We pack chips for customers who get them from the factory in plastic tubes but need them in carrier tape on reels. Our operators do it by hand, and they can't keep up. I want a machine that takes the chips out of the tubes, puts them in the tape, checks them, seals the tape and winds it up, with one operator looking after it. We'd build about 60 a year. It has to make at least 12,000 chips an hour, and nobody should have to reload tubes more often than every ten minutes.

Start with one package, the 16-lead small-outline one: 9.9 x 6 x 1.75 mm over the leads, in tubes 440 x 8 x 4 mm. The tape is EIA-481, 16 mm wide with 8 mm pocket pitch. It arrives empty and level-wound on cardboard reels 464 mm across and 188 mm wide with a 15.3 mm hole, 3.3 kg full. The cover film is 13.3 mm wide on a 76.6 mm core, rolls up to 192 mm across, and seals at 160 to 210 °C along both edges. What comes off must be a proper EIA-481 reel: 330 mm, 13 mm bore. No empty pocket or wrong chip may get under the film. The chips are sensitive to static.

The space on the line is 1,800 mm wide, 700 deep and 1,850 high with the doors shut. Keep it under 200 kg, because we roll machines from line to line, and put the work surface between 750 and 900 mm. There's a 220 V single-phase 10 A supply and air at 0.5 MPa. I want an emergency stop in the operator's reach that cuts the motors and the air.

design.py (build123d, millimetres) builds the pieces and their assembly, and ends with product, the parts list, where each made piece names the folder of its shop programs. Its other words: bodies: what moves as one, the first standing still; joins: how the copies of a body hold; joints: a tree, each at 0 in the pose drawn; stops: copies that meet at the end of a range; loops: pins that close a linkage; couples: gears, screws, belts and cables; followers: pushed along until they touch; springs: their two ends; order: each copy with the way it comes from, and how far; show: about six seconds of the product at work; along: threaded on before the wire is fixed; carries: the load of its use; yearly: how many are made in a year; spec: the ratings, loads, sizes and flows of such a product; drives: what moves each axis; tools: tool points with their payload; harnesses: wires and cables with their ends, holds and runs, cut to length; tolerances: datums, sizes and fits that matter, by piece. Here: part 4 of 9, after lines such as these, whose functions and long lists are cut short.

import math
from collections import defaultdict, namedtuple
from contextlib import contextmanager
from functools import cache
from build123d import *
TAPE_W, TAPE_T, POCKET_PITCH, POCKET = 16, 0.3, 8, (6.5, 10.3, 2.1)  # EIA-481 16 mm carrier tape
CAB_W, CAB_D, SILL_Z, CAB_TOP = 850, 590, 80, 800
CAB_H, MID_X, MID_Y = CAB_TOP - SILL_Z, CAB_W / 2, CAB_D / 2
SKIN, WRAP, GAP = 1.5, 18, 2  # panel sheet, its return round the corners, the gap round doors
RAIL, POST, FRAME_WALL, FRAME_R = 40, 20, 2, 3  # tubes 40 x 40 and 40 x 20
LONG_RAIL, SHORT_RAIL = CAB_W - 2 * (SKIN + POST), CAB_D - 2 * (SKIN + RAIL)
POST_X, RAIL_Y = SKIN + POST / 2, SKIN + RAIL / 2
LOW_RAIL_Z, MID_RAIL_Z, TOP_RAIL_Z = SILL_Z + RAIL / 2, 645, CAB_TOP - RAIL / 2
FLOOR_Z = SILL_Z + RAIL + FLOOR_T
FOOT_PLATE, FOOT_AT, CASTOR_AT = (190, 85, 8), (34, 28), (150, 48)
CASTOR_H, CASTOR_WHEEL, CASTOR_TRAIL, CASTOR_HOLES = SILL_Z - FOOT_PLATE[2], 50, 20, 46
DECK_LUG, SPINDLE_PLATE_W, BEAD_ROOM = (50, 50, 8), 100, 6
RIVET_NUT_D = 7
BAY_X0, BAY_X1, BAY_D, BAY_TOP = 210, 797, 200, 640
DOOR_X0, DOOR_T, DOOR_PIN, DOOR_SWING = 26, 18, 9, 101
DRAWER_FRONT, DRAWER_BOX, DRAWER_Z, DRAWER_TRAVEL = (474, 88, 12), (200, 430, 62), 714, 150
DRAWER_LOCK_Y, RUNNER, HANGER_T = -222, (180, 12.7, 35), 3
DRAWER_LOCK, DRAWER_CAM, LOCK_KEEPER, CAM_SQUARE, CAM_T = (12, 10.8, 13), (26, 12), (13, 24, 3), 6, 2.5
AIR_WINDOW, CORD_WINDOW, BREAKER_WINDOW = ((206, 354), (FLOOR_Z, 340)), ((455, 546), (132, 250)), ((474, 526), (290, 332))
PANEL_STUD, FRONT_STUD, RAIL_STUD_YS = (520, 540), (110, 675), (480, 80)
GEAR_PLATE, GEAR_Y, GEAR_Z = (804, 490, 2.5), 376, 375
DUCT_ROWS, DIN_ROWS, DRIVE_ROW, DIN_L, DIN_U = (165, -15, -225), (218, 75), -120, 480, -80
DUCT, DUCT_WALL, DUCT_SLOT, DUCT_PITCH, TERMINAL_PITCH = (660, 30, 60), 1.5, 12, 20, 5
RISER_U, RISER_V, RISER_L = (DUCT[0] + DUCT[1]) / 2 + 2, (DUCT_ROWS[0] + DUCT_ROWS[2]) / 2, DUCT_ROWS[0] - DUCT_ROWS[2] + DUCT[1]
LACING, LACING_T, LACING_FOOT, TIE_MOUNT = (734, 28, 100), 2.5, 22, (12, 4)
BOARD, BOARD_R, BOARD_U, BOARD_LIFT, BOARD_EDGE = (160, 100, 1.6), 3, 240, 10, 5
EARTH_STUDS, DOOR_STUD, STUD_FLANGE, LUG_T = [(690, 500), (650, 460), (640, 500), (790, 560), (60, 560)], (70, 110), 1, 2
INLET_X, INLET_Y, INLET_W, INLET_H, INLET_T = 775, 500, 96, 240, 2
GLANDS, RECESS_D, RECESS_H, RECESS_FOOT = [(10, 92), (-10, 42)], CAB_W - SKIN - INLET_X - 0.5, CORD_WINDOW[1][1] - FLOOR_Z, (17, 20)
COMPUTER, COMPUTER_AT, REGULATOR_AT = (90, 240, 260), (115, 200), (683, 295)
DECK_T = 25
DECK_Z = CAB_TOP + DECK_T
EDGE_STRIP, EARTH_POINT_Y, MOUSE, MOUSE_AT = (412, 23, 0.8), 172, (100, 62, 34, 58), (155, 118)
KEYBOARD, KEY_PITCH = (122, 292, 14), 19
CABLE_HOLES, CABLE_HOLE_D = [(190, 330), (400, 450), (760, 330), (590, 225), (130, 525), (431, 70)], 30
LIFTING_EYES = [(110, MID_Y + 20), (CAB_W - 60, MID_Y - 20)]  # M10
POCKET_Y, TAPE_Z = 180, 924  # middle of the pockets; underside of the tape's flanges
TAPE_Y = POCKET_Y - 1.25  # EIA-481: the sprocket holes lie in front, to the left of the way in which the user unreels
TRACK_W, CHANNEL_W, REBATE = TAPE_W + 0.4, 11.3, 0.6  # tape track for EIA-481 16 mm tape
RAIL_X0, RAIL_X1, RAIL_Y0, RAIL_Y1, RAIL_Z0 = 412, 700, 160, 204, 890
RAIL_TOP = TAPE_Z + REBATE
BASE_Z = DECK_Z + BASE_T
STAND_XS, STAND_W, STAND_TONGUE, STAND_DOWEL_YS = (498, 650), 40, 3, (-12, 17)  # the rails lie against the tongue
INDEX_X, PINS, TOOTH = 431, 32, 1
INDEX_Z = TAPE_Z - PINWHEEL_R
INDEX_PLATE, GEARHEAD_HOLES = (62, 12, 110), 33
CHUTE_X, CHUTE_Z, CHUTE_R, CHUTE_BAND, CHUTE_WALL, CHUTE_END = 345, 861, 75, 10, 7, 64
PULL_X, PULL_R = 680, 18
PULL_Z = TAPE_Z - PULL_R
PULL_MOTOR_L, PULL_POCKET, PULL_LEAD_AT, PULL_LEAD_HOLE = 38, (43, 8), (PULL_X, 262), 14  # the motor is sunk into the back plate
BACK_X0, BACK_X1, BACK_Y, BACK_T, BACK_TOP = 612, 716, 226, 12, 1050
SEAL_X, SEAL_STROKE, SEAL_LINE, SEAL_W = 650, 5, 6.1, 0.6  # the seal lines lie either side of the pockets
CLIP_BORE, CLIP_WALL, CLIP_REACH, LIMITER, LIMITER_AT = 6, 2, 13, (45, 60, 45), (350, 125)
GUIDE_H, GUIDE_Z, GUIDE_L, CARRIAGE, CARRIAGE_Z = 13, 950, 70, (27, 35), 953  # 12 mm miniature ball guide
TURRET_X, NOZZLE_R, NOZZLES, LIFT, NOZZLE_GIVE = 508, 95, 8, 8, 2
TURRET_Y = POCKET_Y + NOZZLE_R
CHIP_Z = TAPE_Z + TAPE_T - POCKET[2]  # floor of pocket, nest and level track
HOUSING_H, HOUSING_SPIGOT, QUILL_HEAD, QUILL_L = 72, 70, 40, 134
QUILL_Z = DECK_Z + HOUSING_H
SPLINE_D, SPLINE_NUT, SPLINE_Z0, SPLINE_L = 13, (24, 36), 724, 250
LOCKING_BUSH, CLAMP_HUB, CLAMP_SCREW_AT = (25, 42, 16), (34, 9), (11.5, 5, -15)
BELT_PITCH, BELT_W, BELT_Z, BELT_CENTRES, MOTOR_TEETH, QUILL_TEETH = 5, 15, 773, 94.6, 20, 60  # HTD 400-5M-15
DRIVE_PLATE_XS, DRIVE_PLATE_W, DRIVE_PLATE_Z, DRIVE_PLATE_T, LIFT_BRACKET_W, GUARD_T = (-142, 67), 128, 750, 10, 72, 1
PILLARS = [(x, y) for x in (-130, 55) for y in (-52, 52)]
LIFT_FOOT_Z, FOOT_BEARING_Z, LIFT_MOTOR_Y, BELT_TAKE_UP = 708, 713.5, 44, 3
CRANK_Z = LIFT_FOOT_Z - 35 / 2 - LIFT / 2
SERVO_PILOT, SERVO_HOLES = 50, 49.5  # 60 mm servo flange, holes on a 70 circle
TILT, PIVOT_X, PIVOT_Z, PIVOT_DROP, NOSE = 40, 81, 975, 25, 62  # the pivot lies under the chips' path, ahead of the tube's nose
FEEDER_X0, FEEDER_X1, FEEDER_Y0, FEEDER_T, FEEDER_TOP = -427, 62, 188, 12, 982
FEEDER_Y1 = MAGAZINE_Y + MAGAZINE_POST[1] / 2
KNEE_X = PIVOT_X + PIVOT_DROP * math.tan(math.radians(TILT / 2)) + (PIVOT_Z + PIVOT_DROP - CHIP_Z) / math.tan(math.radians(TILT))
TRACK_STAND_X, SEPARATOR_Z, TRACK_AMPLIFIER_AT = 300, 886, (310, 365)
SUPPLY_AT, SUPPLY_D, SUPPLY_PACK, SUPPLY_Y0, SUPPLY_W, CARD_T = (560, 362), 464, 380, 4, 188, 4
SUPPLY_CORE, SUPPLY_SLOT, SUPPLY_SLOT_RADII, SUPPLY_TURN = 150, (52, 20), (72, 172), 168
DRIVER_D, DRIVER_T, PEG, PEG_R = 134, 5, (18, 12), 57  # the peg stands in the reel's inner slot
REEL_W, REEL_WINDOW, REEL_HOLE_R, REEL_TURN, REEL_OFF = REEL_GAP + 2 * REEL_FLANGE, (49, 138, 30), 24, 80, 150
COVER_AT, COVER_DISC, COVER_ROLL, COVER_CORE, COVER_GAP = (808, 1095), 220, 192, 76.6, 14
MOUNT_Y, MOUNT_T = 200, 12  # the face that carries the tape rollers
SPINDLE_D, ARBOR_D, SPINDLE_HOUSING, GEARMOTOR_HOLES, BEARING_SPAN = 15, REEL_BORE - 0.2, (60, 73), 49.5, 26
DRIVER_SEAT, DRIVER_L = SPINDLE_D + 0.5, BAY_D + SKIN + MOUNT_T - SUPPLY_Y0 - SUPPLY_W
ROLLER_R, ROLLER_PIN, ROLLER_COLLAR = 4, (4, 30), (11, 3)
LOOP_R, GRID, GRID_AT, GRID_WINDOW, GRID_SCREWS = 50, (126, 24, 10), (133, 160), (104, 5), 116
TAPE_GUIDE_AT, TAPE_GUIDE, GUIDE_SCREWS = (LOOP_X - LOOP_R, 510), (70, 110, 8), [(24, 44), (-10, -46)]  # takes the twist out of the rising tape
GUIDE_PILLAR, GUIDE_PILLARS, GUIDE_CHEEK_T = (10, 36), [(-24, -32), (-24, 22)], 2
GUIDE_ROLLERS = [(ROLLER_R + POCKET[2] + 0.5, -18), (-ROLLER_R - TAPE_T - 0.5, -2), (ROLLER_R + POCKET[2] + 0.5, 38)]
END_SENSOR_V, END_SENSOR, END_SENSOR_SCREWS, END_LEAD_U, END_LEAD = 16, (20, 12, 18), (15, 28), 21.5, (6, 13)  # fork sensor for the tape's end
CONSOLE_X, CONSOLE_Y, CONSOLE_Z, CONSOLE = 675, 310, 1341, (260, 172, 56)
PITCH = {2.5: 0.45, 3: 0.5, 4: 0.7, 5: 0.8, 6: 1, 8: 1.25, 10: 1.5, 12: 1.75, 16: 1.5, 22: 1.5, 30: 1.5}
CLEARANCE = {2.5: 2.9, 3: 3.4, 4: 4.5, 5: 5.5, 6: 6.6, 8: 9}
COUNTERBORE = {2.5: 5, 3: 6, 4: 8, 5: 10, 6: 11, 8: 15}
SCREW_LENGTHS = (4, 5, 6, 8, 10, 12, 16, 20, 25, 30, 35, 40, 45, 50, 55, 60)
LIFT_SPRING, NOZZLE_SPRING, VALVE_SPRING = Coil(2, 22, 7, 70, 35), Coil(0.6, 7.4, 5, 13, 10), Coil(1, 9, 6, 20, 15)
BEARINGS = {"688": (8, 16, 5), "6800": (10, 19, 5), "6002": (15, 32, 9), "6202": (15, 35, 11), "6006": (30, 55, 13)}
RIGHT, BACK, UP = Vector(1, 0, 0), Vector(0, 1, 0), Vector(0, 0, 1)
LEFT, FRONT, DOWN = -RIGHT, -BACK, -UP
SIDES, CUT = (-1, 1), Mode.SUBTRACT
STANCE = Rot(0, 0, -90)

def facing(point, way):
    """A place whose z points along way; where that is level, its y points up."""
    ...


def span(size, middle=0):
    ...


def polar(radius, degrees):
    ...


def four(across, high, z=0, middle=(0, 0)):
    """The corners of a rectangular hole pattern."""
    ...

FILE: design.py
# ---------------------------------------------------------------- The assembly record
# Each piece is fitted once, in the fitter's order. A fastening is stated once, and gives the screw and the holes in all its pieces.
Drilling = namedtuple("Drilling", "at way d depth tapped")
AT, HOLES, BODIES = defaultdict(list), defaultdict(list), defaultdict(list)
PIECES, PLACE, BODY, BENCH_OF = {}, {}, {}, {}
ORDER, JOINS, JOINTS, STOPS, SPRINGS, DRIVES = [], [], [], [], [], []
BENCHES = [ORDER]

ALU = {"material": "aluminium 6061-T6", "finish": "aluminium"}
BLACK_ALU = {"material": "aluminium 6061-T6", "finish": "#1b1b22 anodised"}
GREY_ALU = {"material": "aluminium 6061-T6", "finish": "#55565a anodised"}
FRAME = {"material": "mild steel S235", "finish": "#c9d0c6 paint"}
PANEL = {"material": "steel DC01", "finish": "#c9d0c6 paint"}
WHITE_PANEL = {"material": "steel DC01", "finish": "#e2e3e0 paint"}
GALVANISED = {"material": "galvanised steel DX51D", "finish": "zinc steel"}
STAINLESS = {"material": "stainless steel 304", "finish": "stainless steel"}
TURNED = {"material": "stainless steel 303", "finish": "stainless steel"}
HARD = {"material": "stainless steel 420", "finish": "stainless steel"}
STEEL = {"material": "steel C45", "finish": "blackened steel"}
BLACK_ACETAL = {"material": "acetal (POM)", "finish": "black plastic"}
WHITE_ACETAL = {"material": "acetal (POM)", "finish": "#f3ecd9 plastic"}
ACRYLIC = {"material": "acrylic", "finish": "clear"}
BLACK, GREY, WHITE = "black plastic", "grey plastic", "white plastic"


def bought(name, finish=None, grams=None, **more):
    return {"bought": name, **({"finish": finish} if finish else {}), **({"grams": grams} if grams else {}), **more}


def numbers(vector):
    return tuple(round(value, 10) + 0 for value in Vector(vector))


def point_of(place, point=(0, 0, 0)):
    return (place * Pos(Vector(point))).position


def way_of(place, way=UP):
    return (point_of(place, way) - place.position).normalized()


def piece_of(copy):
    return copy.rpartition("-")[0]


def stood(vector):
    """A point or direction of the layout, as the machine stands."""
    return numbers(point_of(STANCE, vector))


def is_bought(copy):
    return "bought" in PIECES[piece_of(copy)]


def nearest(choice, point, k=0):
    """The copy meant: the k-th of a list, the one named, or the named piece's copy that is nearest."""
    if isinstance(choice, list):
        return choice[k % len(choice)]
    return choice if choice in PLACE else min((copy for copy in PLACE if piece_of(copy) == choice), key=lambda copy: (PLACE[copy].position - point).length)


def enter(name, kind, place, body):
    PIECES.setdefault(name, dict(kind) if "bought" in kind else {"folder": name.lower().replace(" ", "_").replace("-", "_"), **kind})
    AT[name].append(STANCE * place)
    copy = f"{name}-{len(AT[name])}"
    PLACE[copy], BODY[copy], BENCH_OF[copy] = place, body, BENCHES[-1]
    BODIES[body].append(copy)
    return copy


def put(copies, way, travel, then=None):
    """A step for each direction that the copies come from; then is a further move, or a list of them, on the way out."""
    ways, further = defaultdict(list), then if isinstance(then, list) else [then]
    for copy in copies:
        ways[stood(way_of(PLACE[copy], way))].append(copy)
    for source, alike in ways.items():
        course = {"path": [numbers(Vector(source) * travel), *map(stood, further)]} if then else {"from": source, "travel": travel}
        BENCHES[-1].append({"put": alike, **course})


def fit(name, kind, *places, way=UP, travel=60, then=None, body="frame", in_place=None, **joins):
    """Puts copies in from their own direction way, and joins them: weld="Floor", press=shaft."""
    copies = [enter(name, kind, place, body[k] if isinstance(body, list) else body) for k, place in enumerate(places)]
    if in_place:
        BENCHES[-1].append({"put": copies, "in_place": in_place})
    else:
        put(copies, way, travel, then)
    for how, others in joins.items():
        for other in others if isinstance(others, tuple) else [others]:
            JOINS.extend([copy, nearest(other, PLACE[copy].position, k), how] for k, copy in enumerate(copies))
    return copies


def unit(label, *parts, way=UP, travel=60):
    """Puts in the parts (name, place, body, finish, grams) of one bought unit."""
    copies = [enter(name, bought(label, *looks), place, body) for name, place, body, *looks in parts]
    BENCHES[-1].append({"put": copies, "from": stood(way_of(parts[0][1], way)), "travel": travel})
    return copies


@contextmanager
def bench(name, way, travel=100):
    """What is built aside, and then goes in as one."""
    BENCHES.append([])
    yield
    steps = BENCHES.pop()
    ORDER.append({"group": name, "steps": steps})
    BENCHES[-1].append({"put": ["@" + name], "from": stood(way), "travel": travel})


def drill(copy, point, way, d, depth, tapped=False):
    back = PLACE[copy].inverse()
    hole = Drilling(numbers(point_of(back, point)), numbers(way_of(back, way)), d, round(depth, 3), tapped)
    if depth and hole not in HOLES[piece_of(copy)]:
        HOLES[piece_of(copy)].append(hole)


def thread(copy, point, way, d, length, male, pitch=None):
    back = PLACE[copy].inverse()
    entry = {"male": male, "d": d, "pitch": pitch or PITCH[d], "from": numbers(point_of(back, point)), "to": numbers(point_of(back, point + way * length))}
    kind = PIECES[piece_of(copy)]
    if not kind.get("bought", "").startswith(("ISO", "GLAND")) and entry not in kind.setdefault("threads", []):
        kind["threads"].append(entry)


def screws(held, into, d, points, grip, out=UP, sunk=0, length=None, button=False, bolt=False, through=(), also=(), travel=None, then=None):
    """Screws at points on the held copies' outer face, which looks along out; grip further in, they enter the tapped piece."""
    length = length or next(size for size in SCREW_LENGTHS if size >= grip - sunk + 1.4 * d)
    head, standard = ("Button screw", "ISO7380") if button else ("Bolt", "ISO4017") if bolt else ("Cap screw", "ISO4762")
    name, depth, fitted = f"{head} M{d}x{length}", length + sunk - grip + 2 * PITCH[d], []
    for k, copy in enumerate(held):
        inward = -way_of(PLACE[copy], out)
        for mouth in [point_of(PLACE[copy], point) for point in points]:
            for passed in [copy, *[nearest(other, mouth, k) for other in through]]:
                drill(passed, mouth, inward, CLEARANCE[d], grip)
            if sunk:
                drill(copy, mouth, inward, COUNTERBORE[d], sunk)
            for holder in [nearest(other, mouth, k) for other in (into, *also)]:
                drill(holder, mouth + inward * grip, inward, d, depth, tapped=True)
                if is_bought(holder):
                    thread(holder, mouth + inward * grip, inward, d, depth, male=False)
            fitted.append(enter(name, bought(f"{standard} M{d}x{length}"), facing(mouth + inward * sunk, -inward), BODY[copy]))
    put(fitted, UP, travel or length + sunk + 2, then)


def set_screws(held, d, length, point, out, depth, travel=None, then=None):
    """A set screw whose tip bears on a shaft, depth under that point of the held copies."""
    fitted = []
    for copy in held:
        mouth, inward = point_of(PLACE[copy], point), -way_of(PLACE[copy], out)
        drill(copy, mouth, inward, d, depth + 1, tapped=True)
        if is_bought(copy):
            thread(copy, mouth, inward, d, depth, male=False)
        fitted.append(enter(f"Set screw M{d}x{length}", bought(f"ISO4026 M{d}x{length}"), facing(mouth + inward * (depth - length), -inward), BODY[copy]))
    put(fitted, UP, travel or depth + 2, then)
    return fitted


def dowels(held, into, d, points, grip):
    """Dowels, flush with the top of the held copy, that fix its place on the piece under it."""
    length, spots = 2 * grip, [PLACE[held[0]] * Pos(*point) for point in points]
    for spot in spots:
        drill(held[0], spot.position, DOWN, d, grip)
        drill(into[0], spot.position + DOWN * grip, DOWN, d, grip + 2)
    fit(f"Dowel {d}x{length}", bought(f"ISO2338 {d}x{length}"), *[spot * Pos(0, 0, -length) for spot in spots], travel=length + 2, press=into)


def threaded(males, females, d, length, at=(0, 0, 0), way=DOWN, tap=2):
    """The male copies' thread runs from at along way; the other piece is tapped so much deeper, unless it is a nut (None)."""
    for k, male in enumerate(males):
        start, inward = point_of(PLACE[male], at), way_of(PLACE[male], way)
        female = nearest(females, start, k)
        thread(male, start, inward, d, length, male=True)
        if is_bought(female) or not is_bought(male):
            thread(female, start, inward, d, length + (tap or 0), male=False)
        if tap is not None:
            drill(female, start, inward, d, length + tap, tapped=True)


def shoulder_screws(d, length, into, *places, body="frame", tap=2, travel=None, then=None):
    size = {4: 3, 6: 5, 8: 6}[d]
    kind = bought(f"shoulder screw {d} x {length}, M{size}", "stainless steel", material="stainless steel 304")
    copies = fit(f"Shoulder screw {d}x{length}", kind, *places, travel=travel or length + size + 4, then=then, body=body)
    threaded(copies, into, size, size + 2, tap=tap)
    return copies


def hose_fittings(into, *places, body="frame", name="Hose fitting", label="push-in fitting M5 for 4 mm hose", tap=1.5):
    copies = fit(name, bought(label, "chrome", 4), *places, travel=8, body=body)
    threaded(copies, into, 5, 3.5, tap=tap)
    return copies


def joint(name, kind, place, axis=UP, on="frame", **more):
    """The body of that name moves along or about the place's axis."""
    JOINTS.append({"name": name, "type": kind, "on": on, "moves": name, "at": stood(place.position), "axis": stood(way_of(place, axis)), **more})


def drive(name, by, rated, peak, speed, brake=False):
    DRIVES.append({"joint": name, "by": by, "rated": rated, "peak": peak, "speed": speed, "brake": brake})


def air_slide(name, cylinder, limits, newtons, speed, on="frame", axis=UP, lands=None):
    """The piston stops on the cylinder's ends, unless the two copies in lands meet before it is right out."""
    joint(name, "slide", PLACE[cylinder[0]], axis, on, range=limits)
    STOPS.extend({"joint": name, "at": end, "between": pair} for end, pair in zip(limits, (cylinder[::-1], lands or cylinder[::-1])))
    drive(name, cylinder, newtons, newtons, speed)


def bearing(number, place, seat, body, way=UP):
    """A ball bearing, pressed into its seat; gives the inner ring."""
    outer, inner = unit(f"BEARING {number}", (f"Outer ring {number}", place, BODY[seat[0]]), (f"Inner ring {number}", place, body), way=way)
    JOINS.append([outer, seat[0], "press"])
    return inner


def spring(name, place, length, foot, head, way=UP):
    """A compression spring that stands on the body foot and presses on the body head."""
    copy, = fit(name, {"material": "spring steel", "finish": "steel"}, place, way=way, body=foot)
    if foot != head:
        SPRINGS.append({"copy": copy, "from": [foot, stood(place.position)], "to": [head, stood(point_of(place, (0, 0, length)))]})


def at_front(centre, y):
    return facing((centre[0], y, centre[1]), FRONT)


def push_button(place, label, cap, colour):
    with_cap = unit(label, (f"{cap} body", place, "frame", "chrome", 45), (cap, place, "frame", colour, 6))
    nut = fit("Button nut", bought("ring nut M22 x 1.5", BLACK, 3), place * Pos(0, 0, -SKIN - 6), way=DOWN, travel=42)
    threaded(with_cap[:1], nut, 22, 12, tap=None)


def reel_drive(name, spindle_name, plate, centre, rear_y, torque):
    """Bearing housing, spindle, slip coupling and gearmotor behind a plate; gives the spindle."""
    face = facing((centre[0], rear_y, centre[1]), BACK)
    with bench(name + " bearings", BACK, 260):
        housing = fit("Spindle housing", BLACK_ALU, face)
        rings = [bearing("6002", face * Pos(0, 0, BEARING_SPAN), housing, name, DOWN)]
        fit("Bearing spacer", ALU, face * Pos(0, 0, BEARINGS["6002"][2]), way=DOWN)
        with bench(name + " spindle", FRONT, 80):  # goes in with its front bearing on, against an anvil under the rear one
            spindle = fit(spindle_name, TURNED, at_front(centre, rear_y), body=name)
            rings.append(bearing("6002", face, housing, name))
    JOINS.extend([spindle[0], ring, "press"] for ring in rings)
    screws(plate, housing, 5, four(42, 42), MOUNT_T, sunk=5.5)
    behind = face * Pos(0, 0, BEARING_SPAN + BEARINGS["6002"][2])
    fit("Circlip 15", bought("circlip DIN 471 15 x 1", "blackened steel", 0.7, material="spring steel", flexible=True), behind, body=name, snap=spindle)
    coupling = fit("Slip coupling", bought("friction slip coupling 8 x 8 with clamp hubs, 0.1 to 1 N m", "aluminium", 60), behind * Pos(0, 0, 3), body=name, clamp=spindle)
    end = at_front(centre, rear_y + SPINDLE_HOUSING[1])
    motor = unit("geared motor 60 mm, 220 V 6 W, 50:1", ("Reel motor", end, "frame", "black paint", 1050), ("Reel motor shaft", end, name, "steel", 15), way=DOWN)
    JOINS.append([coupling[0], motor[1], "clamp"])
    screws(motor[:1], housing, 4, four(GEARMOTOR_HOLES, GEARMOTOR_HOLES, -30), 30, DOWN)
    joint(name, "hinge", end)
    drive(name, motor, torque, torque, 180)
    return spindle


def rivet_nuts(tube, face, points, depth):
    """Threads for the thin wall of the frame, which lies that deep behind the face."""
    places = [face * Pos(u, v, -depth) for u, v, _ in points]
    for place in places:
        drill(nearest(tube, place.position), place.position, way_of(place, DOWN), RIVET_NUT_D, FRAME_WALL)
    fit("Rivet nut", bought("flush rivet nut M5", "zinc steel", material="mild steel S235"), *places, crimp=tube)


def earth_studs(sheet, *places, body="frame"):
    """Welded studs, each with a nut that squeezes its ring lugs."""
    studs = fit("Earth stud", bought("flanged weld stud M5 x 12", "copper", material="mild steel S235"), *places, travel=20, body=body, weld=sheet)
    nuts = fit("Nut M5", bought("ISO4032 M5"), *[place * Pos(0, 0, STUD_FLANGE + LUG_T) for place in places], travel=20, body=body)
    threaded(studs, nuts, 5, 12 - STUD_FLANGE, (0, 0, 12), tap=None)
    return studs


def earthing_screws(name, sheet, into, d, length, points):
    """Screws with toothed washers, which cut through the sheet's paint."""
    washers = fit(name, bought(f"toothed washer M{d}", "zinc steel", material="spring steel"), *[PLACE[sheet[0]] * Pos(*point) for point in points])
    screws(washers, into, d, [(0, 0, d / 5)], SKIN + d / 5, length=length, button=True, through=sheet)


def fit_cam(name, spindle, depth, turn=0):
    """A lock's cam, screwed on the spindle's square."""
    cam = fit(name, GALVANISED, PLACE[spindle] * Pos(0, 0, -depth - 0.1) * Rot(0, 0, turn) * FLIP, body=BODY[spindle])
    screws(cam, spindle, 4, [(0, 0, CAM_T)], 0.2, length=8, button=True, travel=50)
    return cam


def reed_switches(name, cylinder, turn, *places):
    """Clipped on an air cylinder, at those places along it."""
    return fit(name, bought("clip-on reed switch 24 V", BLACK, 4, material="PA6"), *[PLACE[cylinder[0]] * Pos(0, 0, z) * Rot(0, 0, turn) for z in places],
               body=BODY[cylinder[0]], way=RIGHT, travel=18, snap=cylinder[:1])


def tape_roller(name, place, into, edges=span(COVER_GAP, POCKET_Y)):
    """A slim roller on a shoulder screw, with a collar at each edge of the tape."""
    with bench(name, way_of(place), 40):
        roller = fit("Tape roller", ALU, place, body=name)
        for y in (edges[1] + ROLLER_COLLAR[1], edges[0]):
            fit("Roller collar", BLACK_ACETAL, place * Pos(0, 0, place.position.Y - y), travel=40, body=name, press=roller)
    shoulder_screws(*ROLLER_PIN, into, place, body=BODY[into[0]])
    joint(name, "hinge", place, on=BODY[into[0]])

def stop_pin(d, length, place, depth, into):
    """A dowel, pressed so deep into the face at that place."""
    drill(into[0], place.position, way_of(place, DOWN), d, depth + 2)
    return fit(f"Dowel {d}x{length}", bought(f"ISO2338 {d}x{length}"), place * Pos(0, 0, -depth), body=BODY[into[0]], press=into)


def doweled(name, kind, places, base, spots):
    """Puts pieces down on dowels that stand in the base at those spots."""
    for spot in spots:
        stop_pin(4, 16, Pos(*spot), 8, base)
    copies = fit(name, kind, *places)
    for spot in map(Vector, spots):
        drill(nearest(name, spot), spot, UP, 4, 10)
    return copies


def cross_pin(hub, shaft, d, length, centre, out, rim, depth):
    """A dowel through hub and shaft, reamed together from the hub's face, which lies rim from the centre along out."""
    place = PLACE[hub] * facing(centre, out)
    for copy in (hub, shaft):
        drill(copy, point_of(place, (0, 0, rim)), way_of(place, DOWN), d, depth)
    fit(f"Dowel {d}x{length}", bought(f"ISO2338 {d}x{length}"), place * Pos(0, 0, -length / 2), body=BODY[hub], press=(hub, shaft))


def thumb_screw(d, length, place, into, engaged, body="frame", finish="blackened steel"):
    """Its tip is at the place, and the tapped hole begins so far from there."""
    copy = fit(f"Thumb screw M{d}x{length}", bought(f"knurled thumb screw M{d} x {length}", finish, 2 * d - 2), place, body=body)
    threaded(copy, into, d, engaged, (0, 0, engaged))
    return copy[0]


FLIP = Rot(180, 0, 0)

# ---- Welded frame
posts = fit("Corner post", FRAME, *[Pos(x, y, SILL_Z + CAB_H / 2) * Rot(0, 180 * (x > MID_X), 0) * Rot(180 * (y > MID_Y), 0, 0)
                                    for x in (POST_X, CAB_W - POST_X) for y in (RAIL_Y, CAB_D - RAIL_Y)])


def side_rails(z):
    return fit("Short rail", FRAME, Pos(POST_X, MID_Y, z), Pos(CAB_W - POST_X, MID_Y, z), travel=CAB_H, weld=(posts[::2], posts[1::2]))


def long_rails(name, z):
    return fit(name, FRAME, Pos(MID_X, RAIL_Y, z), Pos(MID_X, CAB_D - RAIL_Y, z) * Rot(0, 0, 180), travel=CAB_H, weld=(posts[:2], posts[2:]))


sills, low_sides = long_rails("Sill rail", LOW_RAIL_Z), side_rails(LOW_RAIL_Z)
cross_rail = fit("Cross rail", FRAME, Pos(MID_X, BAY_D + SKIN + MOUNT_T / 2, LOW_RAIL_Z), weld=tuple(low_sides))
CORNERS = [(x, y) for x in (0, CAB_W) for y in (0, CAB_D)]
foot_plates = fit("Foot plate", FRAME, *[Pos(x, y, SILL_Z - FOOT_PLATE[2] / 2) * Rot(0, 180 * (x > 0), 0) * Rot(180 * (y > 0), 0, 0) for x, y in CORNERS],
                  way=FRONT, travel=100, weld=("Sill rail", "Short rail"))
floor = fit("Floor", PANEL, Pos(MID_X, MID_Y, FLOOR_Z), travel=CAB_H, weld=(*sills, *low_sides))
floor_studs = earth_studs(floor, *[Pos(x, y, FLOOR_Z) for x, y in EARTH_STUDS])
spindle_plate = fit("Spindle plate", FRAME, at_front(SUPPLY_AT, BAY_D + SKIN), way=BACK, weld=cross_rail)
liner = fit("Bay liner", PANEL, Pos((BAY_X0 + BAY_X1) / 2, BAY_D, FLOOR_Z), travel=CAB_H, weld=floor)
roof = fit("Bay roof", PANEL, Pos((BAY_X0 + BAY_X1) / 2, BAY_D, BAY_TOP), weld=liner)
plate_posts = fit("Plate post", FRAME, *[Pos(x, GEAR_Y - POST / 2, FLOOR_Z) for x in (RAIL_Y, CAB_W - RAIL_Y)], weld=floor)
mullion = fit("Mullion", FRAME, Pos(MID_X, CAB_D - POST_X, FLOOR_Z), weld=floor)
mid_sides, top_sides, top_rails = side_rails(MID_RAIL_Z), side_rails(TOP_RAIL_Z), long_rails("Top rail", TOP_RAIL_Z)
JOINS += [[*pair, "weld"] for pair in (*zip(plate_posts, mid_sides), (mullion[0], top_rails[1]))]
rail_studs = earth_studs([*mid_sides, mid_sides[0]], *[Pos(x, y, MID_RAIL_Z - RAIL / 2) * FLIP
                                                      for x, y in ((POST_X, RAIL_STUD_YS[0]), (CAB_W - POST_X, RAIL_STUD_YS[0]), (POST_X, RAIL_STUD_YS[1]))])
RUNNER_Y, HANGER_X = DRAWER_BOX[1] / 2 + RUNNER[1], CAB_W - SKIN - POST
hangers = fit("Runner hanger", FRAME, *[Pos(HANGER_X, MID_Y + side * (RUNNER_Y + HANGER_T / 2), DRAWER_Z) for side in SIDES], way=LEFT, weld=(mid_sides[1], top_sides[1]))
DECK_BOLTS = four(LONG_RAIL - DECK_LUG[0], SHORT_RAIL - DECK_LUG[1])
fit("Deck lug", FRAME, *[Pos(MID_X + x, MID_Y + y, CAB_TOP) for x, y, _ in DECK_BOLTS], weld=("Top rail", "Short rail"))
fit("Lock keeper", FRAME, facing((CAB_W - DRAWER_LOCK[2] + 0.7, SKIN + RAIL, DRAWER_Z), RIGHT), weld=posts[2])
hinge_lug = fit("Hinge lug", FRAME, Pos(DOOR_X0 + DOOR_PIN, DOOR_PIN, BAY_TOP), way=FRONT, weld="Corner post")
for k, (x, y) in enumerate(CORNERS):
    top = Pos(abs(x - CASTOR_AT[0]), abs(y - CASTOR_AT[1]), CASTOR_H)
    axle = top * facing((CASTOR_TRAIL, 0, CASTOR_WHEEL / 2 - CASTOR_H), FRONT)
    swivel, wheel = f"castor swivel {k + 1}", f"castor {k + 1}"
    castor = unit("swivel castor 50 mm with plate and brake, 100 kg", ("Castor plate", top, "frame", "zinc steel", 120), ("Castor fork", top, swivel, "zinc steel", 140),
                  ("Castor wheel", axle, wheel, BLACK, 70), way=DOWN)
    screws(castor[:1], foot_plates[k], 6, four(CASTOR_HOLES, CASTOR_HOLES, -3), 3, DOWN, length=10)
    joint(swivel, "hinge", top)
    joint(wheel, "hinge", axle, on=swivel)
FEET = [Pos(abs(x - FOOT_AT[0]), abs(y - FOOT_AT[1])) for x, y in CORNERS]
for k, place in enumerate(FEET):
    with bench(f"foot {k + 1}", DOWN, 40):
        foot = fit("Levelling foot", bought("levelling foot 60 mm, M12 x 75", "chrome", 260), place)
        fit("Nut M12", bought("ISO4035 M12"), place * Pos(0, 0, CASTOR_H - 6))
    threaded(foot, foot_plates[k], 12, 60, (0, 0, 100))

# ---- Supply spindle, electrics and air
supply_spindle = reel_drive("supply reel", "Supply spindle", spindle_plate, SUPPLY_AT, BAY_D + SKIN + MOUNT_T, 1)
supply_driver = fit("Supply driver", ALU, PLACE[supply_spindle[0]] * Rot(0, 0, SUPPLY_TURN), travel=250, body="supply reel", press=supply_spindle)
drive_peg = fit("Drive peg", BLACK_ACETAL, PLACE[supply_driver[0]] * Pos(PEG_R, 0, DRIVER_L), body="supply reel")
screws(drive_peg, supply_driver, 3, [(0, 0, PEG[1])], PEG[1], sunk=5, length=12)
GUIDE_FACE = at_front(TAPE_GUIDE_AT, BAY_D - TAPE_GUIDE[2])
tape_guide = fit("Tape guide", {**ALU, "finish": "#8f9a96 anodised"}, at_front(TAPE_GUIDE_AT, BAY_D))
screws(liner, tape_guide, 4, [point_of(PLACE[liner[0]].inverse() * PLACE[tape_guide[0]], (*spot, -SKIN)) for spot in GUIDE_SCREWS], SKIN, BACK, length=8, button=True)
for spot in GUIDE_SCREWS:
    drill(tape_guide[0], point_of(PLACE[tape_guide[0]], spot), FRONT, 4, TAPE_GUIDE[2], tapped=True)
for spot in GUIDE_ROLLERS + [(u, END_SENSOR_V) for u in END_SENSOR_SCREWS]:
    drill(tape_guide[0], point_of(GUIDE_FACE, spot), BACK, 3, TAPE_GUIDE[2], tapped=True)
end_sensor = fit("Tape end sensor", bought("photoelectric fork sensor 6 mm, two-wire, 24 V", BLACK, 9), GUIDE_FACE * Pos(0, END_SENSOR_V))
screws(end_sensor, tape_guide, 3, [(u, 0, 4) for u in END_SENSOR_SCREWS], 4)
drill(liner[0], point_of(PLACE[tape_guide[0]], (END_LEAD_U, END_SENSOR_V, 0)), BACK, END_LEAD[0] + 2, SKIN)
for k, spot in enumerate(GUIDE_ROLLERS):
    tape_roller(f"guide roller {k + 1}", GUIDE_FACE * Pos(*spot), tape_guide, span(TAPE_W + 1, TAPE_Y))
fit("Guide pillar", BLACK_ALU, *[GUIDE_FACE * Pos(*spot) for spot in GUIDE_PILLARS])
guide_cheek = fit("Guide cheek", STAINLESS, GUIDE_FACE * Pos(0, 0, GUIDE_PILLAR[1]))
screws(guide_cheek, tape_guide, 4, [(*spot, GUIDE_CHEEK_T) for spot in GUIDE_PILLARS], GUIDE_CHEEK_T + GUIDE_PILLAR[1], through=["Guide pillar"])
grids = fit("Light grid", bought("light grid 100 mm, 11 crossed beams, 24 V, emitter or receiver", BLACK, 45),
            facing((BAY_X0 - SKIN, *GRID_AT), RIGHT), facing((BAY_X1 + SKIN, *GRID_AT), LEFT), way=DOWN)
for grid in grids:
    back = PLACE[liner[0]].inverse() * PLACE[grid]
    screws(liner, grid, 3, [point_of(back, (u, 0, SKIN)) for u in span(GRID_SCREWS)], SKIN, way_of(back), button=True)
GEAR = facing((MID_X, GEAR_Y + GEAR_PLATE[2], GEAR_Z), BACK)
RAIL_UNITS = {  # catalogue name, size, grams, row, places along the rail
    "Terminal strip": ("terminal strip, 28 ways 2.5 mm2", (146, 48, 42), 250, 0, (60, -180)),
    "Branch breaker": ("circuit breaker 1 pole C6", (18, 82, 68), 110, 1, (-300, -280, -260, -20)),
    "Contactor": ("contactor 12 A with mirror contact, coil 24 V", (45, 78, 85), 350, 1, (-210, 90)),
    "Safety relay": ("safety relay 24 V, two channels", (45, 88, 112), 280, 1, (-150,)),
    "Power supply": ("rail power supply 220 V to 24 V 240 W", (63, 125, 114), 1000, 1, (-80,)),
    "Motor relay": ("relay with socket, coil 24 V, 5 A", (16, 78, 66), 60, 1, (20, 40)),
    "Light dimmer": ("ring light dimmer 24 V 10 W", (36, 90, 60), 120, 1, (140,)),
}
PLATE_UNITS = {  # catalogue name, height, grams, places along the row of drives
    "Servo drive": ("servo drive 220 V 400 W", 130, 900, (-260, -200)),
    "Earth bar": ("earth bar, 8 ways", 12, 40, (-110,)),
    "Stepper drive": ("stepper drive 24 V 4 A", 100, 280, (-20, 20)),
    "Solid state relay": ("solid-state relay 220 V 10 A on heat sink", 60, 160, (80, 140)),
    "Controller": ("programmable controller 24 V, 24 in, 28 out, 4 pulse axes, two RS-485 ports", 90, 600, (BOARD_U,)),
}
PLATE_SCREWS = four(GEAR_PLATE[0] - 18, GEAR_PLATE[1] - 60)
rivet_nuts("Plate post", GEAR, PLATE_SCREWS, GEAR_PLATE[2])
with bench("electrical plate", UP, CAB_H):
    gear_plate = fit("Electrical plate", GALVANISED, GEAR)
    din_rails = fit("DIN rail", bought("mounting rail TS 35 x 7.5", "zinc steel", 150), *[GEAR * Pos(DIN_U, v) for v in DIN_ROWS])
    screws(din_rails, gear_plate, 4, [(u, 0, 1) for u in (*span(DIN_L - 20), 0)], 1, length=6, button=True)
    DUCT_KIND, COVER_KIND = "slotted wiring duct 30 x 60", bought("cover for wiring duct 30", GREY, material="PVC")
    ducts = fit("Wire duct", bought(DUCT_KIND, GREY, 130, material="PVC"), *[GEAR * Pos(0, v) for v in DUCT_ROWS])
    risers = fit("Riser duct", bought(DUCT_KIND, GREY, 80, material="PVC"), *[GEAR * Pos(side * RISER_U, RISER_V) * Rot(0, 0, side * 90) for side in SIDES])
    for lengths, length in ((ducts, DUCT[0]), (risers, RISER_L)):
        screws(lengths, gear_plate, 4, [(u, 0, DUCT_WALL) for u in (*span(length - 40), 0)], DUCT_WALL, length=6, button=True)
    for name, (label, _, grams, row, places) in RAIL_UNITS.items():
        fit(name, bought(label, GREY, grams, material="PA6"), *[GEAR * Pos(u, DIN_ROWS[row], 7.5) for u in places], snap=din_rails[row])
    for name, (label, height, grams, places) in PLATE_UNITS.items():
        cases = fit(name, bought(label, BLACK, grams), *[GEAR * Pos(u, DRIVE_ROW) for u in places])
        screws(cases, gear_plate, 4, [(0, side * (height / 2 + 6.5), 3) for side in SIDES], 3, length=6, button=True)
    BOARD_AT = GEAR * Pos(BOARD_U, DIN_ROWS[1], BOARD_LIFT)
    BOARD_HOLES = [(u, v, BOARD[2]) for u in (*span(BOARD[0] - 2 * BOARD_EDGE), 0) for v in span(BOARD[1] - 2 * BOARD_EDGE)]
    threaded(fit("Board pillar", bought("hexagon pillar M3 x 10", "brass", 2), *[BOARD_AT * Pos(u, v, -BOARD_LIFT) for u, v, _ in BOARD_HOLES]), gear_plate, 3, 5)
    screws(fit("Interface board", {"material": "FR4", "finish": "green plastic"}, BOARD_AT), "Board pillar", 3, BOARD_HOLES, BOARD[2], button=True)
    regulator = fit("Filter regulator", bought("filter-regulator G1/4 with gauge, pressure switch and soft-start dump valve 24 V", GREY, 480), facing((*REGULATOR_AT[:1], GEAR_Y, REGULATOR_AT[1]), FRONT))
    screws(regulator, gear_plate, 4, four(56, 20, 3)[1:3], 3, length=8, button=True)
    fit("Duct cover", COVER_KIND, *[PLACE[duct] * Pos(0, 0, DUCT[2]) for duct in ducts], snap=ducts)
    lacing_bar = fit("Lacing bar", GALVANISED, GEAR * Pos(0, DUCT_ROWS[0]))
    screws(lacing_bar, gear_plate, 4, four(LACING[0] + LACING_FOOT + 2, 14, LACING_T), LACING_T, length=6, button=True)
screws(gear_plate, "Rivet nut", 5, PLATE_SCREWS, GEAR_PLATE[2], length=10, button=True)
computer = fit("Vision computer", bought("fanless computer 220 V 60 W", "dark grey paint", 3200), Pos(*COMPUTER_AT, FLOOR_Z))
screws(computer, floor, 4, four(COMPUTER[0] + 17, 160, 2), 2, length=8, button=True)
limiter = fit("Temperature limiter", bought("latching temperature limiter 220 V, two type K inputs, trips at 280 C", GREY, 150), Pos(*LIMITER_AT, BAY_TOP + SKIN))
screws(limiter, roof, 3, [(0, side * (LIMITER[1] / 2 + 6.5), 3) for side in SIDES], 3, length=5, button=True)
INLET = Pos(INLET_X, INLET_Y, FLOOR_Z)
with bench("mains inlet", UP):
    inlet = fit("Inlet bracket", PANEL, INLET)
    recess = fit("Inlet recess", PANEL, INLET, way=RIGHT, weld=inlet)
    fit("Inlet side", PANEL, INLET * Pos(0, INLET_W / 2), way=RIGHT, weld=(inlet, recess))
    glands = fit("Cable gland", bought("GLAND M16", BLACK), *[INLET * facing((0, y, z), RIGHT) for y, z in GLANDS])
    gland_nuts = fit("Nut M16", bought("lock nut M16 x 1.5", "zinc steel", 6), *[INLET * facing((-INLET_T, y, z), LEFT) for y, z in GLANDS])
    thread(gland_nuts[0], PLACE[gland_nuts[0]].position, LEFT, 16, 4, male=False)
    breaker = fit("Main breaker", bought("residual-current breaker 2 poles C10, 30 mA", WHITE, 240), facing((INLET_X, *[sum(limits) / 2 for limits in BREAKER_WINDOW]), RIGHT))
    screws(breaker, inlet, 4, [(0, side * 41.5, 3) for side in SIDES], 3, length=8, button=True)
screws(inlet, floor, 4, [(-18, side * 34, INLET_T) for side in SIDES], INLET_T, length=8, button=True)
screws(recess, floor, 4, [(x, -INLET_W / 2 - RECESS_FOOT[1] / 2, SKIN) for x in (25, 45)], SKIN, length=6, button=True)
fit("Riser cover", COVER_KIND, *[PLACE[duct] * Pos(0, 0, DUCT[2]) for duct in risers], travel=7, then=UP * CAB_H, snap=risers)

# ---- Drawer
runners = []
for side, hanger in zip(SIDES, hangers):
    place = Pos(HANGER_X - RUNNER[0] / 2, MID_Y + side * RUNNER_Y, DRAWER_Z) * Rot(90 + 90 * side, 0, 0)
    runners.append(unit("ball drawer slide 35 x 180", ("Runner channel", place, "frame", "zinc steel", 110), ("Runner bar", place, "drawer", "zinc steel", 60), way=BACK))
    screws([hanger], runners[-1][0], 4, [(x, side * HANGER_T / 2, 0) for x in (-20, -160)], HANGER_T, BACK * side, length=6, button=True)
DRAWER = facing((CAB_W, MID_Y, DRAWER_Z), RIGHT)
with bench("drawer", RIGHT, 220):
    drawer_box = fit("Drawer box", PANEL, facing((CAB_W - SKIN - DRAWER_BOX[0] / 2, MID_Y, DRAWER_Z - DRAWER_BOX[2] / 2), DOWN), body="drawer")
    drawer_front = fit("Drawer front", PANEL, DRAWER, body="drawer", weld=drawer_box)
    PULL_KIND = bought("snap-in recessed pull 96 x 42", "#d9e2df plastic", 18, material="ABS")
    fit("Recessed pull", PULL_KIND, DRAWER, body="drawer", snap=drawer_front)
    KEYHOLE = DRAWER * Pos(DRAWER_LOCK_Y, 0)
    drawer_lock = unit("snap-in cam lock 12 mm with spring catches", ("Drawer lock", KEYHOLE, "drawer", "chrome", 8), ("Drawer spindle", KEYHOLE, "drawer lock", "chrome", 6))
    JOINS.append([drawer_lock[0], drawer_front[0], "snap"])
    fit_cam("Drawer cam", drawer_lock[1], DRAWER_LOCK[2], 90)
    fit("Keyboard", bought("cordless compact keyboard", BLACK, 330), Pos(CAB_W - KEYBOARD[0] / 2 - 17, MID_Y, DRAWER_Z - DRAWER_BOX[2] / 2 + SKIN), travel=150, body="drawer", rests=drawer_box)
for side, (_, bar) in zip(SIDES, runners):
    screws(drawer_box, bar, 4, [(x, side * (SKIN - DRAWER_BOX[1] / 2), -DRAWER_BOX[2] / 2) for x in (-60, 50)], SKIN, BACK * side, length=6, button=True, travel=50)
joint("drawer", "slide", DRAWER, range=[0, DRAWER_TRAVEL], after={"reel collar": REEL_OFF, "reel change": REEL_OFF})  # a 330 reel stands in its way
joint("drawer lock", "hinge", KEYHOLE, on="drawer", range=[0, 90], holds_by=drawer_lock[::-1])
STOPS += [{"joint": "drawer", "at": end, "between": runners[0][::-1]} for end in (0, DRAWER_TRAVEL)]

# ---- Deck, with all that is screwed to it from below
KNEE, INDEX, CHUTE = Pos(KNEE_X, TURRET_Y, CHIP_Z), at_front((INDEX_X, INDEX_Z), RAIL_Y0), Pos(CHUTE_X, TAPE_Y, CHUTE_Z)
TURRET, PIVOT, CONSOLE_POST = Pos(TURRET_X, TURRET_Y), Pos(PIVOT_X, TURRET_Y, PIVOT_Z), Pos(CONSOLE_X, CONSOLE_Y)


def from_under_deck(into, d, *offsets):
    origin = PLACE[into[0]].position
    screws(deck, into, d, [(origin.X + x - MID_X, origin.Y + y - MID_Y, -DECK_T) for x, y in offsets], DECK_T, DOWN, sunk=10, travel=90)


def on_deck(name, kind, place, d, *offsets):
    copy = fit(name, kind, place, way=way_of(place.inverse()))
    from_under_deck(copy, d, *offsets)
    return copy


with bench("deck", UP):
    deck = fit("Deck", {"material": "aluminium tooling plate", "finish": "aluminium"}, Pos(MID_X, MID_Y, DECK_Z))
    for x, y in LIFTING_EYES:
        drill(deck[0], Vector(x, y, DECK_Z), DOWN, 10, DECK_T, tapped=True)
    legs = [on_deck("Feeder leg", ALU, Pos(FEEDER_X1, y + FEEDER_T, DECK_Z), 6, (-28, FEEDER_T / 2), (68, FEEDER_T / 2))[0] for y in (FEEDER_Y0, FEEDER_Y1)]
    incline_stand = on_deck("Incline stand", GREY_ALU, KNEE, 6, (-34, 0), (42, 0))
    track_stand = on_deck("Track stand", ALU, Pos(TRACK_STAND_X, TURRET_Y, DECK_Z), 6, (15, 0), (135, 0))
    chute = on_deck("Chute core", ALU, CHUTE, 6, (24, 0), (54, 0))
    socket = on_deck("Post socket", ALU, CONSOLE_POST * Pos(0, 0, DECK_Z), 6, *[corner[:2] for corner in four(34, 34)])
    pillars = fit("Drive pillar", TURNED, *[TURRET * Pos(x, y, CAB_TOP) for x, y in PILLARS], way=DOWN)
    threaded(pillars, deck, 8, 14, way=UP)
    DECK_EARTH = Pos(325, 450, CAB_TOP) * FLIP
    screws(fit("Earth washer", bought("toothed washer M5", "zinc steel", material="spring steel"), DECK_EARTH * Pos(0, 0, LUG_T / 2)), deck, 5, [(0, 0, LUG_T / 2)], LUG_T, button=True)
screws(deck, "Deck lug", 8, DECK_BOLTS, DECK_T, sunk=9, length=25)
fit("Deck grommet", bought("cable bushing 30 mm", BLACK, 4, material="PA6"), *[Pos(x, y, DECK_Z) for x, y in CABLE_HOLES], press=deck)  # their ribs grip
drill(deck[0], Vector(*PULL_LEAD_AT, DECK_Z), DOWN, PULL_LEAD_HOLE, DECK_T)
fit("Small grommet", bought("cable bushing 14 mm", BLACK, 1.5, material="PA6"), Pos(*PULL_LEAD_AT, DECK_Z), press=deck)
fit("Edge strip", STAINLESS, at_front((EDGE_STRIP[0] / 2, CAB_TOP + DECK_T / 2), 0), glue=deck)
screws(deck, deck, 5, [(MID_X, EARTH_POINT_Y - MID_Y, -DECK_T / 2)], 0, RIGHT, length=10, button=True)  # wrist-strap point

# ---- Turret spindle and drive
with bench("turret spindle", UP, 120):
    housing = fit("Turret housing", ALU, TURRET * Pos(0, 0, DECK_Z))
    quill_rings = (bearing("6006", TURRET * Pos(0, 0, CAB_TOP), housing, "turret index", DOWN),
                   bearing("6006", TURRET * Pos(0, 0, QUILL_Z - BEARINGS["6006"][2]), housing, "turret index"))
    quill = fit("Quill", STEEL, TURRET * Pos(0, 0, QUILL_Z), travel=150, body="turret index", press=quill_rings)
    quill_nut = fit("Quill nut", bought("slotted lock nut M30 x 1.5", "steel", 45), TURRET * Pos(0, 0, CAB_TOP), way=DOWN, body="turret index")
    threaded(quill, quill_nut, 30, 9, (0, 0, CAB_TOP - QUILL_Z), tap=None)
    fit("Quill bush", bought("oil-filled sintered bush 13 x 16 x 15", "bronze", 8), TURRET * Pos(0, 0, QUILL_Z - QUILL_L), way=DOWN, body="turret index", press=quill)
    spline_nut, spline = unit("ball spline 13 x 250 with keyed nut", ("Spline nut", TURRET * Pos(0, 0, QUILL_Z + QUILL_HEAD - SPLINE_NUT[1]), "turret index", "steel", 70),
                              ("Spline shaft", TURRET * Pos(0, 0, SPLINE_Z0), "turret lift", "steel", 260), travel=240)
    JOINS.append([spline_nut, quill[0], "press"])
    set_screws(quill, 4, 5, (18.5, 0, QUILL_HEAD - SPLINE_NUT[1] / 2), RIGHT, 20 - SPLINE_NUT[0] / 2)  # its point stands in the nut's keyway
screws(housing, deck, 5, [(*polar(42, angle), 10) for angle in range(45, 360, 90)], 10)
with bench("quill pulley", DOWN, 90):
    quill_pulley = fit("Quill pulley", bought("timing pulley HTD 5M, 60 teeth, bored for a locking bush", "aluminium", 300), TURRET * Pos(0, 0, BELT_Z), body="turret index")
    fit("Locking bush", bought("keyless clamp bush 25 x 42, 200 N m", "steel", 120), TURRET * Pos(0, 0, BELT_Z + BELT_W / 2 + 2.5) * FLIP, body="turret index", clamp=(quill_pulley, quill))
fit("Turret belt", bought("timing belt HTD 400-5M-15", "black rubber", 25, material="rubber"), TURRET * Pos(0, 0, BELT_Z), in_place="wound")  # over the shaft's free end, before the drive plate
INDEX_SERVO, LIFT_SERVO, SERVO = TURRET * Pos(-BELT_CENTRES, 0, DRIVE_PLATE_Z), at_front((TURRET_X, CRANK_Z), TURRET_Y + LIFT_MOTOR_Y), "servo motor 60 mm, 220 V 400 W, 1.27 N m, absolute encoder"
with bench("turret drive", DOWN, 200):
    drive_plate = fit("Drive plate", ALU, TURRET * Pos(0, 0, DRIVE_PLATE_Z))
    lift_bracket = fit("Lift bracket", ALU, LIFT_SERVO, way=FRONT)
    screws(drive_plate, lift_bracket, 5, [(side * 26, LIFT_MOTOR_Y - 6, DRIVE_PLATE_T) for side in SIDES], DRIVE_PLATE_T, sunk=5.5)
    with bench("turret servo", DOWN):
        index_servo = unit(SERVO, ("Servo motor", INDEX_SERVO, "frame", "black paint", 1250), ("Servo shaft", INDEX_SERVO, "turret motor", "steel", 60))
        motor_pulley = fit("Motor pulley", bought("timing pulley HTD 5M, 20 teeth, with clamp hub 14", "aluminium", 50), TURRET * Pos(-BELT_CENTRES, 0, BELT_Z), body="turret motor", clamp=index_servo[1])
        screws(motor_pulley, motor_pulley, 4, [CLAMP_SCREW_AT], CLAMP_SCREW_AT[1] + 0.5, BACK)
    fit("Nut M5", bought("ISO4032 M5"), *[INDEX_SERVO * Pos(*spot) for spot in four(SERVO_HOLES, SERVO_HOLES, DRIVE_PLATE_T / 2)])
    screws(index_servo[:1], "Nut M5", 5, four(SERVO_HOLES, SERVO_HOLES, -8), 8, DOWN, length=20)
screws(drive_plate, "Drive pillar", 6, PILLARS, DRIVE_PLATE_T, DOWN)
spring("Lift spring", TURRET * Pos(0, 0, QUILL_Z - QUILL_L) * FLIP, LIFT_SPRING.fitted, "turret index", "turret lift")
lift_collar = fit("Lift collar", STEEL, TURRET * Pos(0, 0, SPLINE_Z0), way=DOWN, body="turret lift")
screws(lift_collar, spline, 5, [(0, 0, FOOT_BEARING_Z - SPLINE_Z0)], SPLINE_Z0 - FOOT_BEARING_Z, DOWN, sunk=5.5)
with bench("lift foot", DOWN, 40):
    lift_foot = fit("Lift foot", STEEL, TURRET * Pos(0, 0, LIFT_FOOT_Z), body="lift foot")
    JOINS.append([bearing("6002", TURRET * Pos(0, 0, FOOT_BEARING_Z), lift_foot, "turret lift"), lift_collar[0], "press"])
LIFT_ROLLER = LIFT_SERVO * Pos(0, LIFT / 2, LIFT_MOTOR_Y - BEARINGS["6202"][2] / 2)
with bench("lift drive", BACK):
    lift_servo = unit(SERVO + ", spring-applied brake 24 V 1.3 N m", ("Brake servo", LIFT_SERVO, "frame", "black paint", 1700), ("Brake servo shaft", LIFT_SERVO, "lift crank", "steel", 60))
    lift_crank = fit("Lift crank", STEEL, LIFT_SERVO, body="lift crank")
    cross_pin(lift_crank[0], lift_servo[1], 3, 24, (0, 0, 20), BACK, 13, 26)
    crank_ring, lift_roller = unit("BEARING 6202", ("Inner ring 6202", LIFT_ROLLER, "lift crank"), ("Outer ring 6202", LIFT_ROLLER, "lift roller"))
    JOINS.append([crank_ring, lift_crank[0], "press"])
    end_washer = fit("Crank washer", bought("shaft end washer 4.5 x 19 x 2", "blackened steel", 4), LIFT_ROLLER * Pos(0, 0, BEARINGS["6202"][2]), body="lift crank")
    screws(end_washer, lift_crank, 4, [(0, 0, 2)], 2, length=8, button=True)
screws(lift_servo[:1], lift_bracket, 5, four(SERVO_HOLES, SERVO_HOLES, -8), 8, DOWN)
crank_guard = fit("Crank guard", GALVANISED, TURRET * Pos(0, LIFT_MOTOR_Y, DRIVE_PLATE_Z - 93), way=FRONT, travel=330)
for side in SIDES:
    screws(crank_guard, lift_bracket, 3, [(side * (LIFT_BRACKET_W / 2 + GUARD_T), -6, z) for z in (15, 60)], GUARD_T, RIGHT * side, button=True, travel=10, then=BACK * 300)
    belt_guard = fit("Belt guard", GALVANISED, TURRET * Pos(sum(DRIVE_PLATE_XS) / 2, side, DRIVE_PLATE_Z) * Rot(0, 0, 90 + 90 * side), way=DOWN, travel=12,
                     then=[BACK * side * 150, LEFT * (200 if side > 0 else 50), DOWN * 45, BACK * side * 220])
    screws(belt_guard, drive_plate, 3, [(x, 1 - DRIVE_PLATE_W / 2 - GUARD_T, DRIVE_PLATE_T / 2) for x in span(140)], GUARD_T, FRONT, button=True, travel=60)

# ---- Tape track
RAILS, PULL_AXIS, GUIDE = Pos(INDEX_X, POCKET_Y, TAPE_Z), (PULL_X, PULL_Z), at_front((SEAL_X, GUIDE_Z), BACK_Y)
INDEX_MOTOR = facing((INDEX_X, RAIL_Y0 - INDEX_PLATE[1], INDEX_Z), BACK)


def behind_back_plate(into, d, *spots, **more):
    screws(back_plate, into, d, [(x - SEAL_X, BACK_T, z - BASE_Z) for x, z in spots], more.pop("grip", BACK_T), BACK, **more)


def tape_rail_screws(rail, y):
    screws(rail, "Rail stand", 4, [(x + step - INDEX_X, y, REBATE) for x in STAND_XS for step in span(24)], RAIL_TOP - RAIL_Z0, sunk=12)
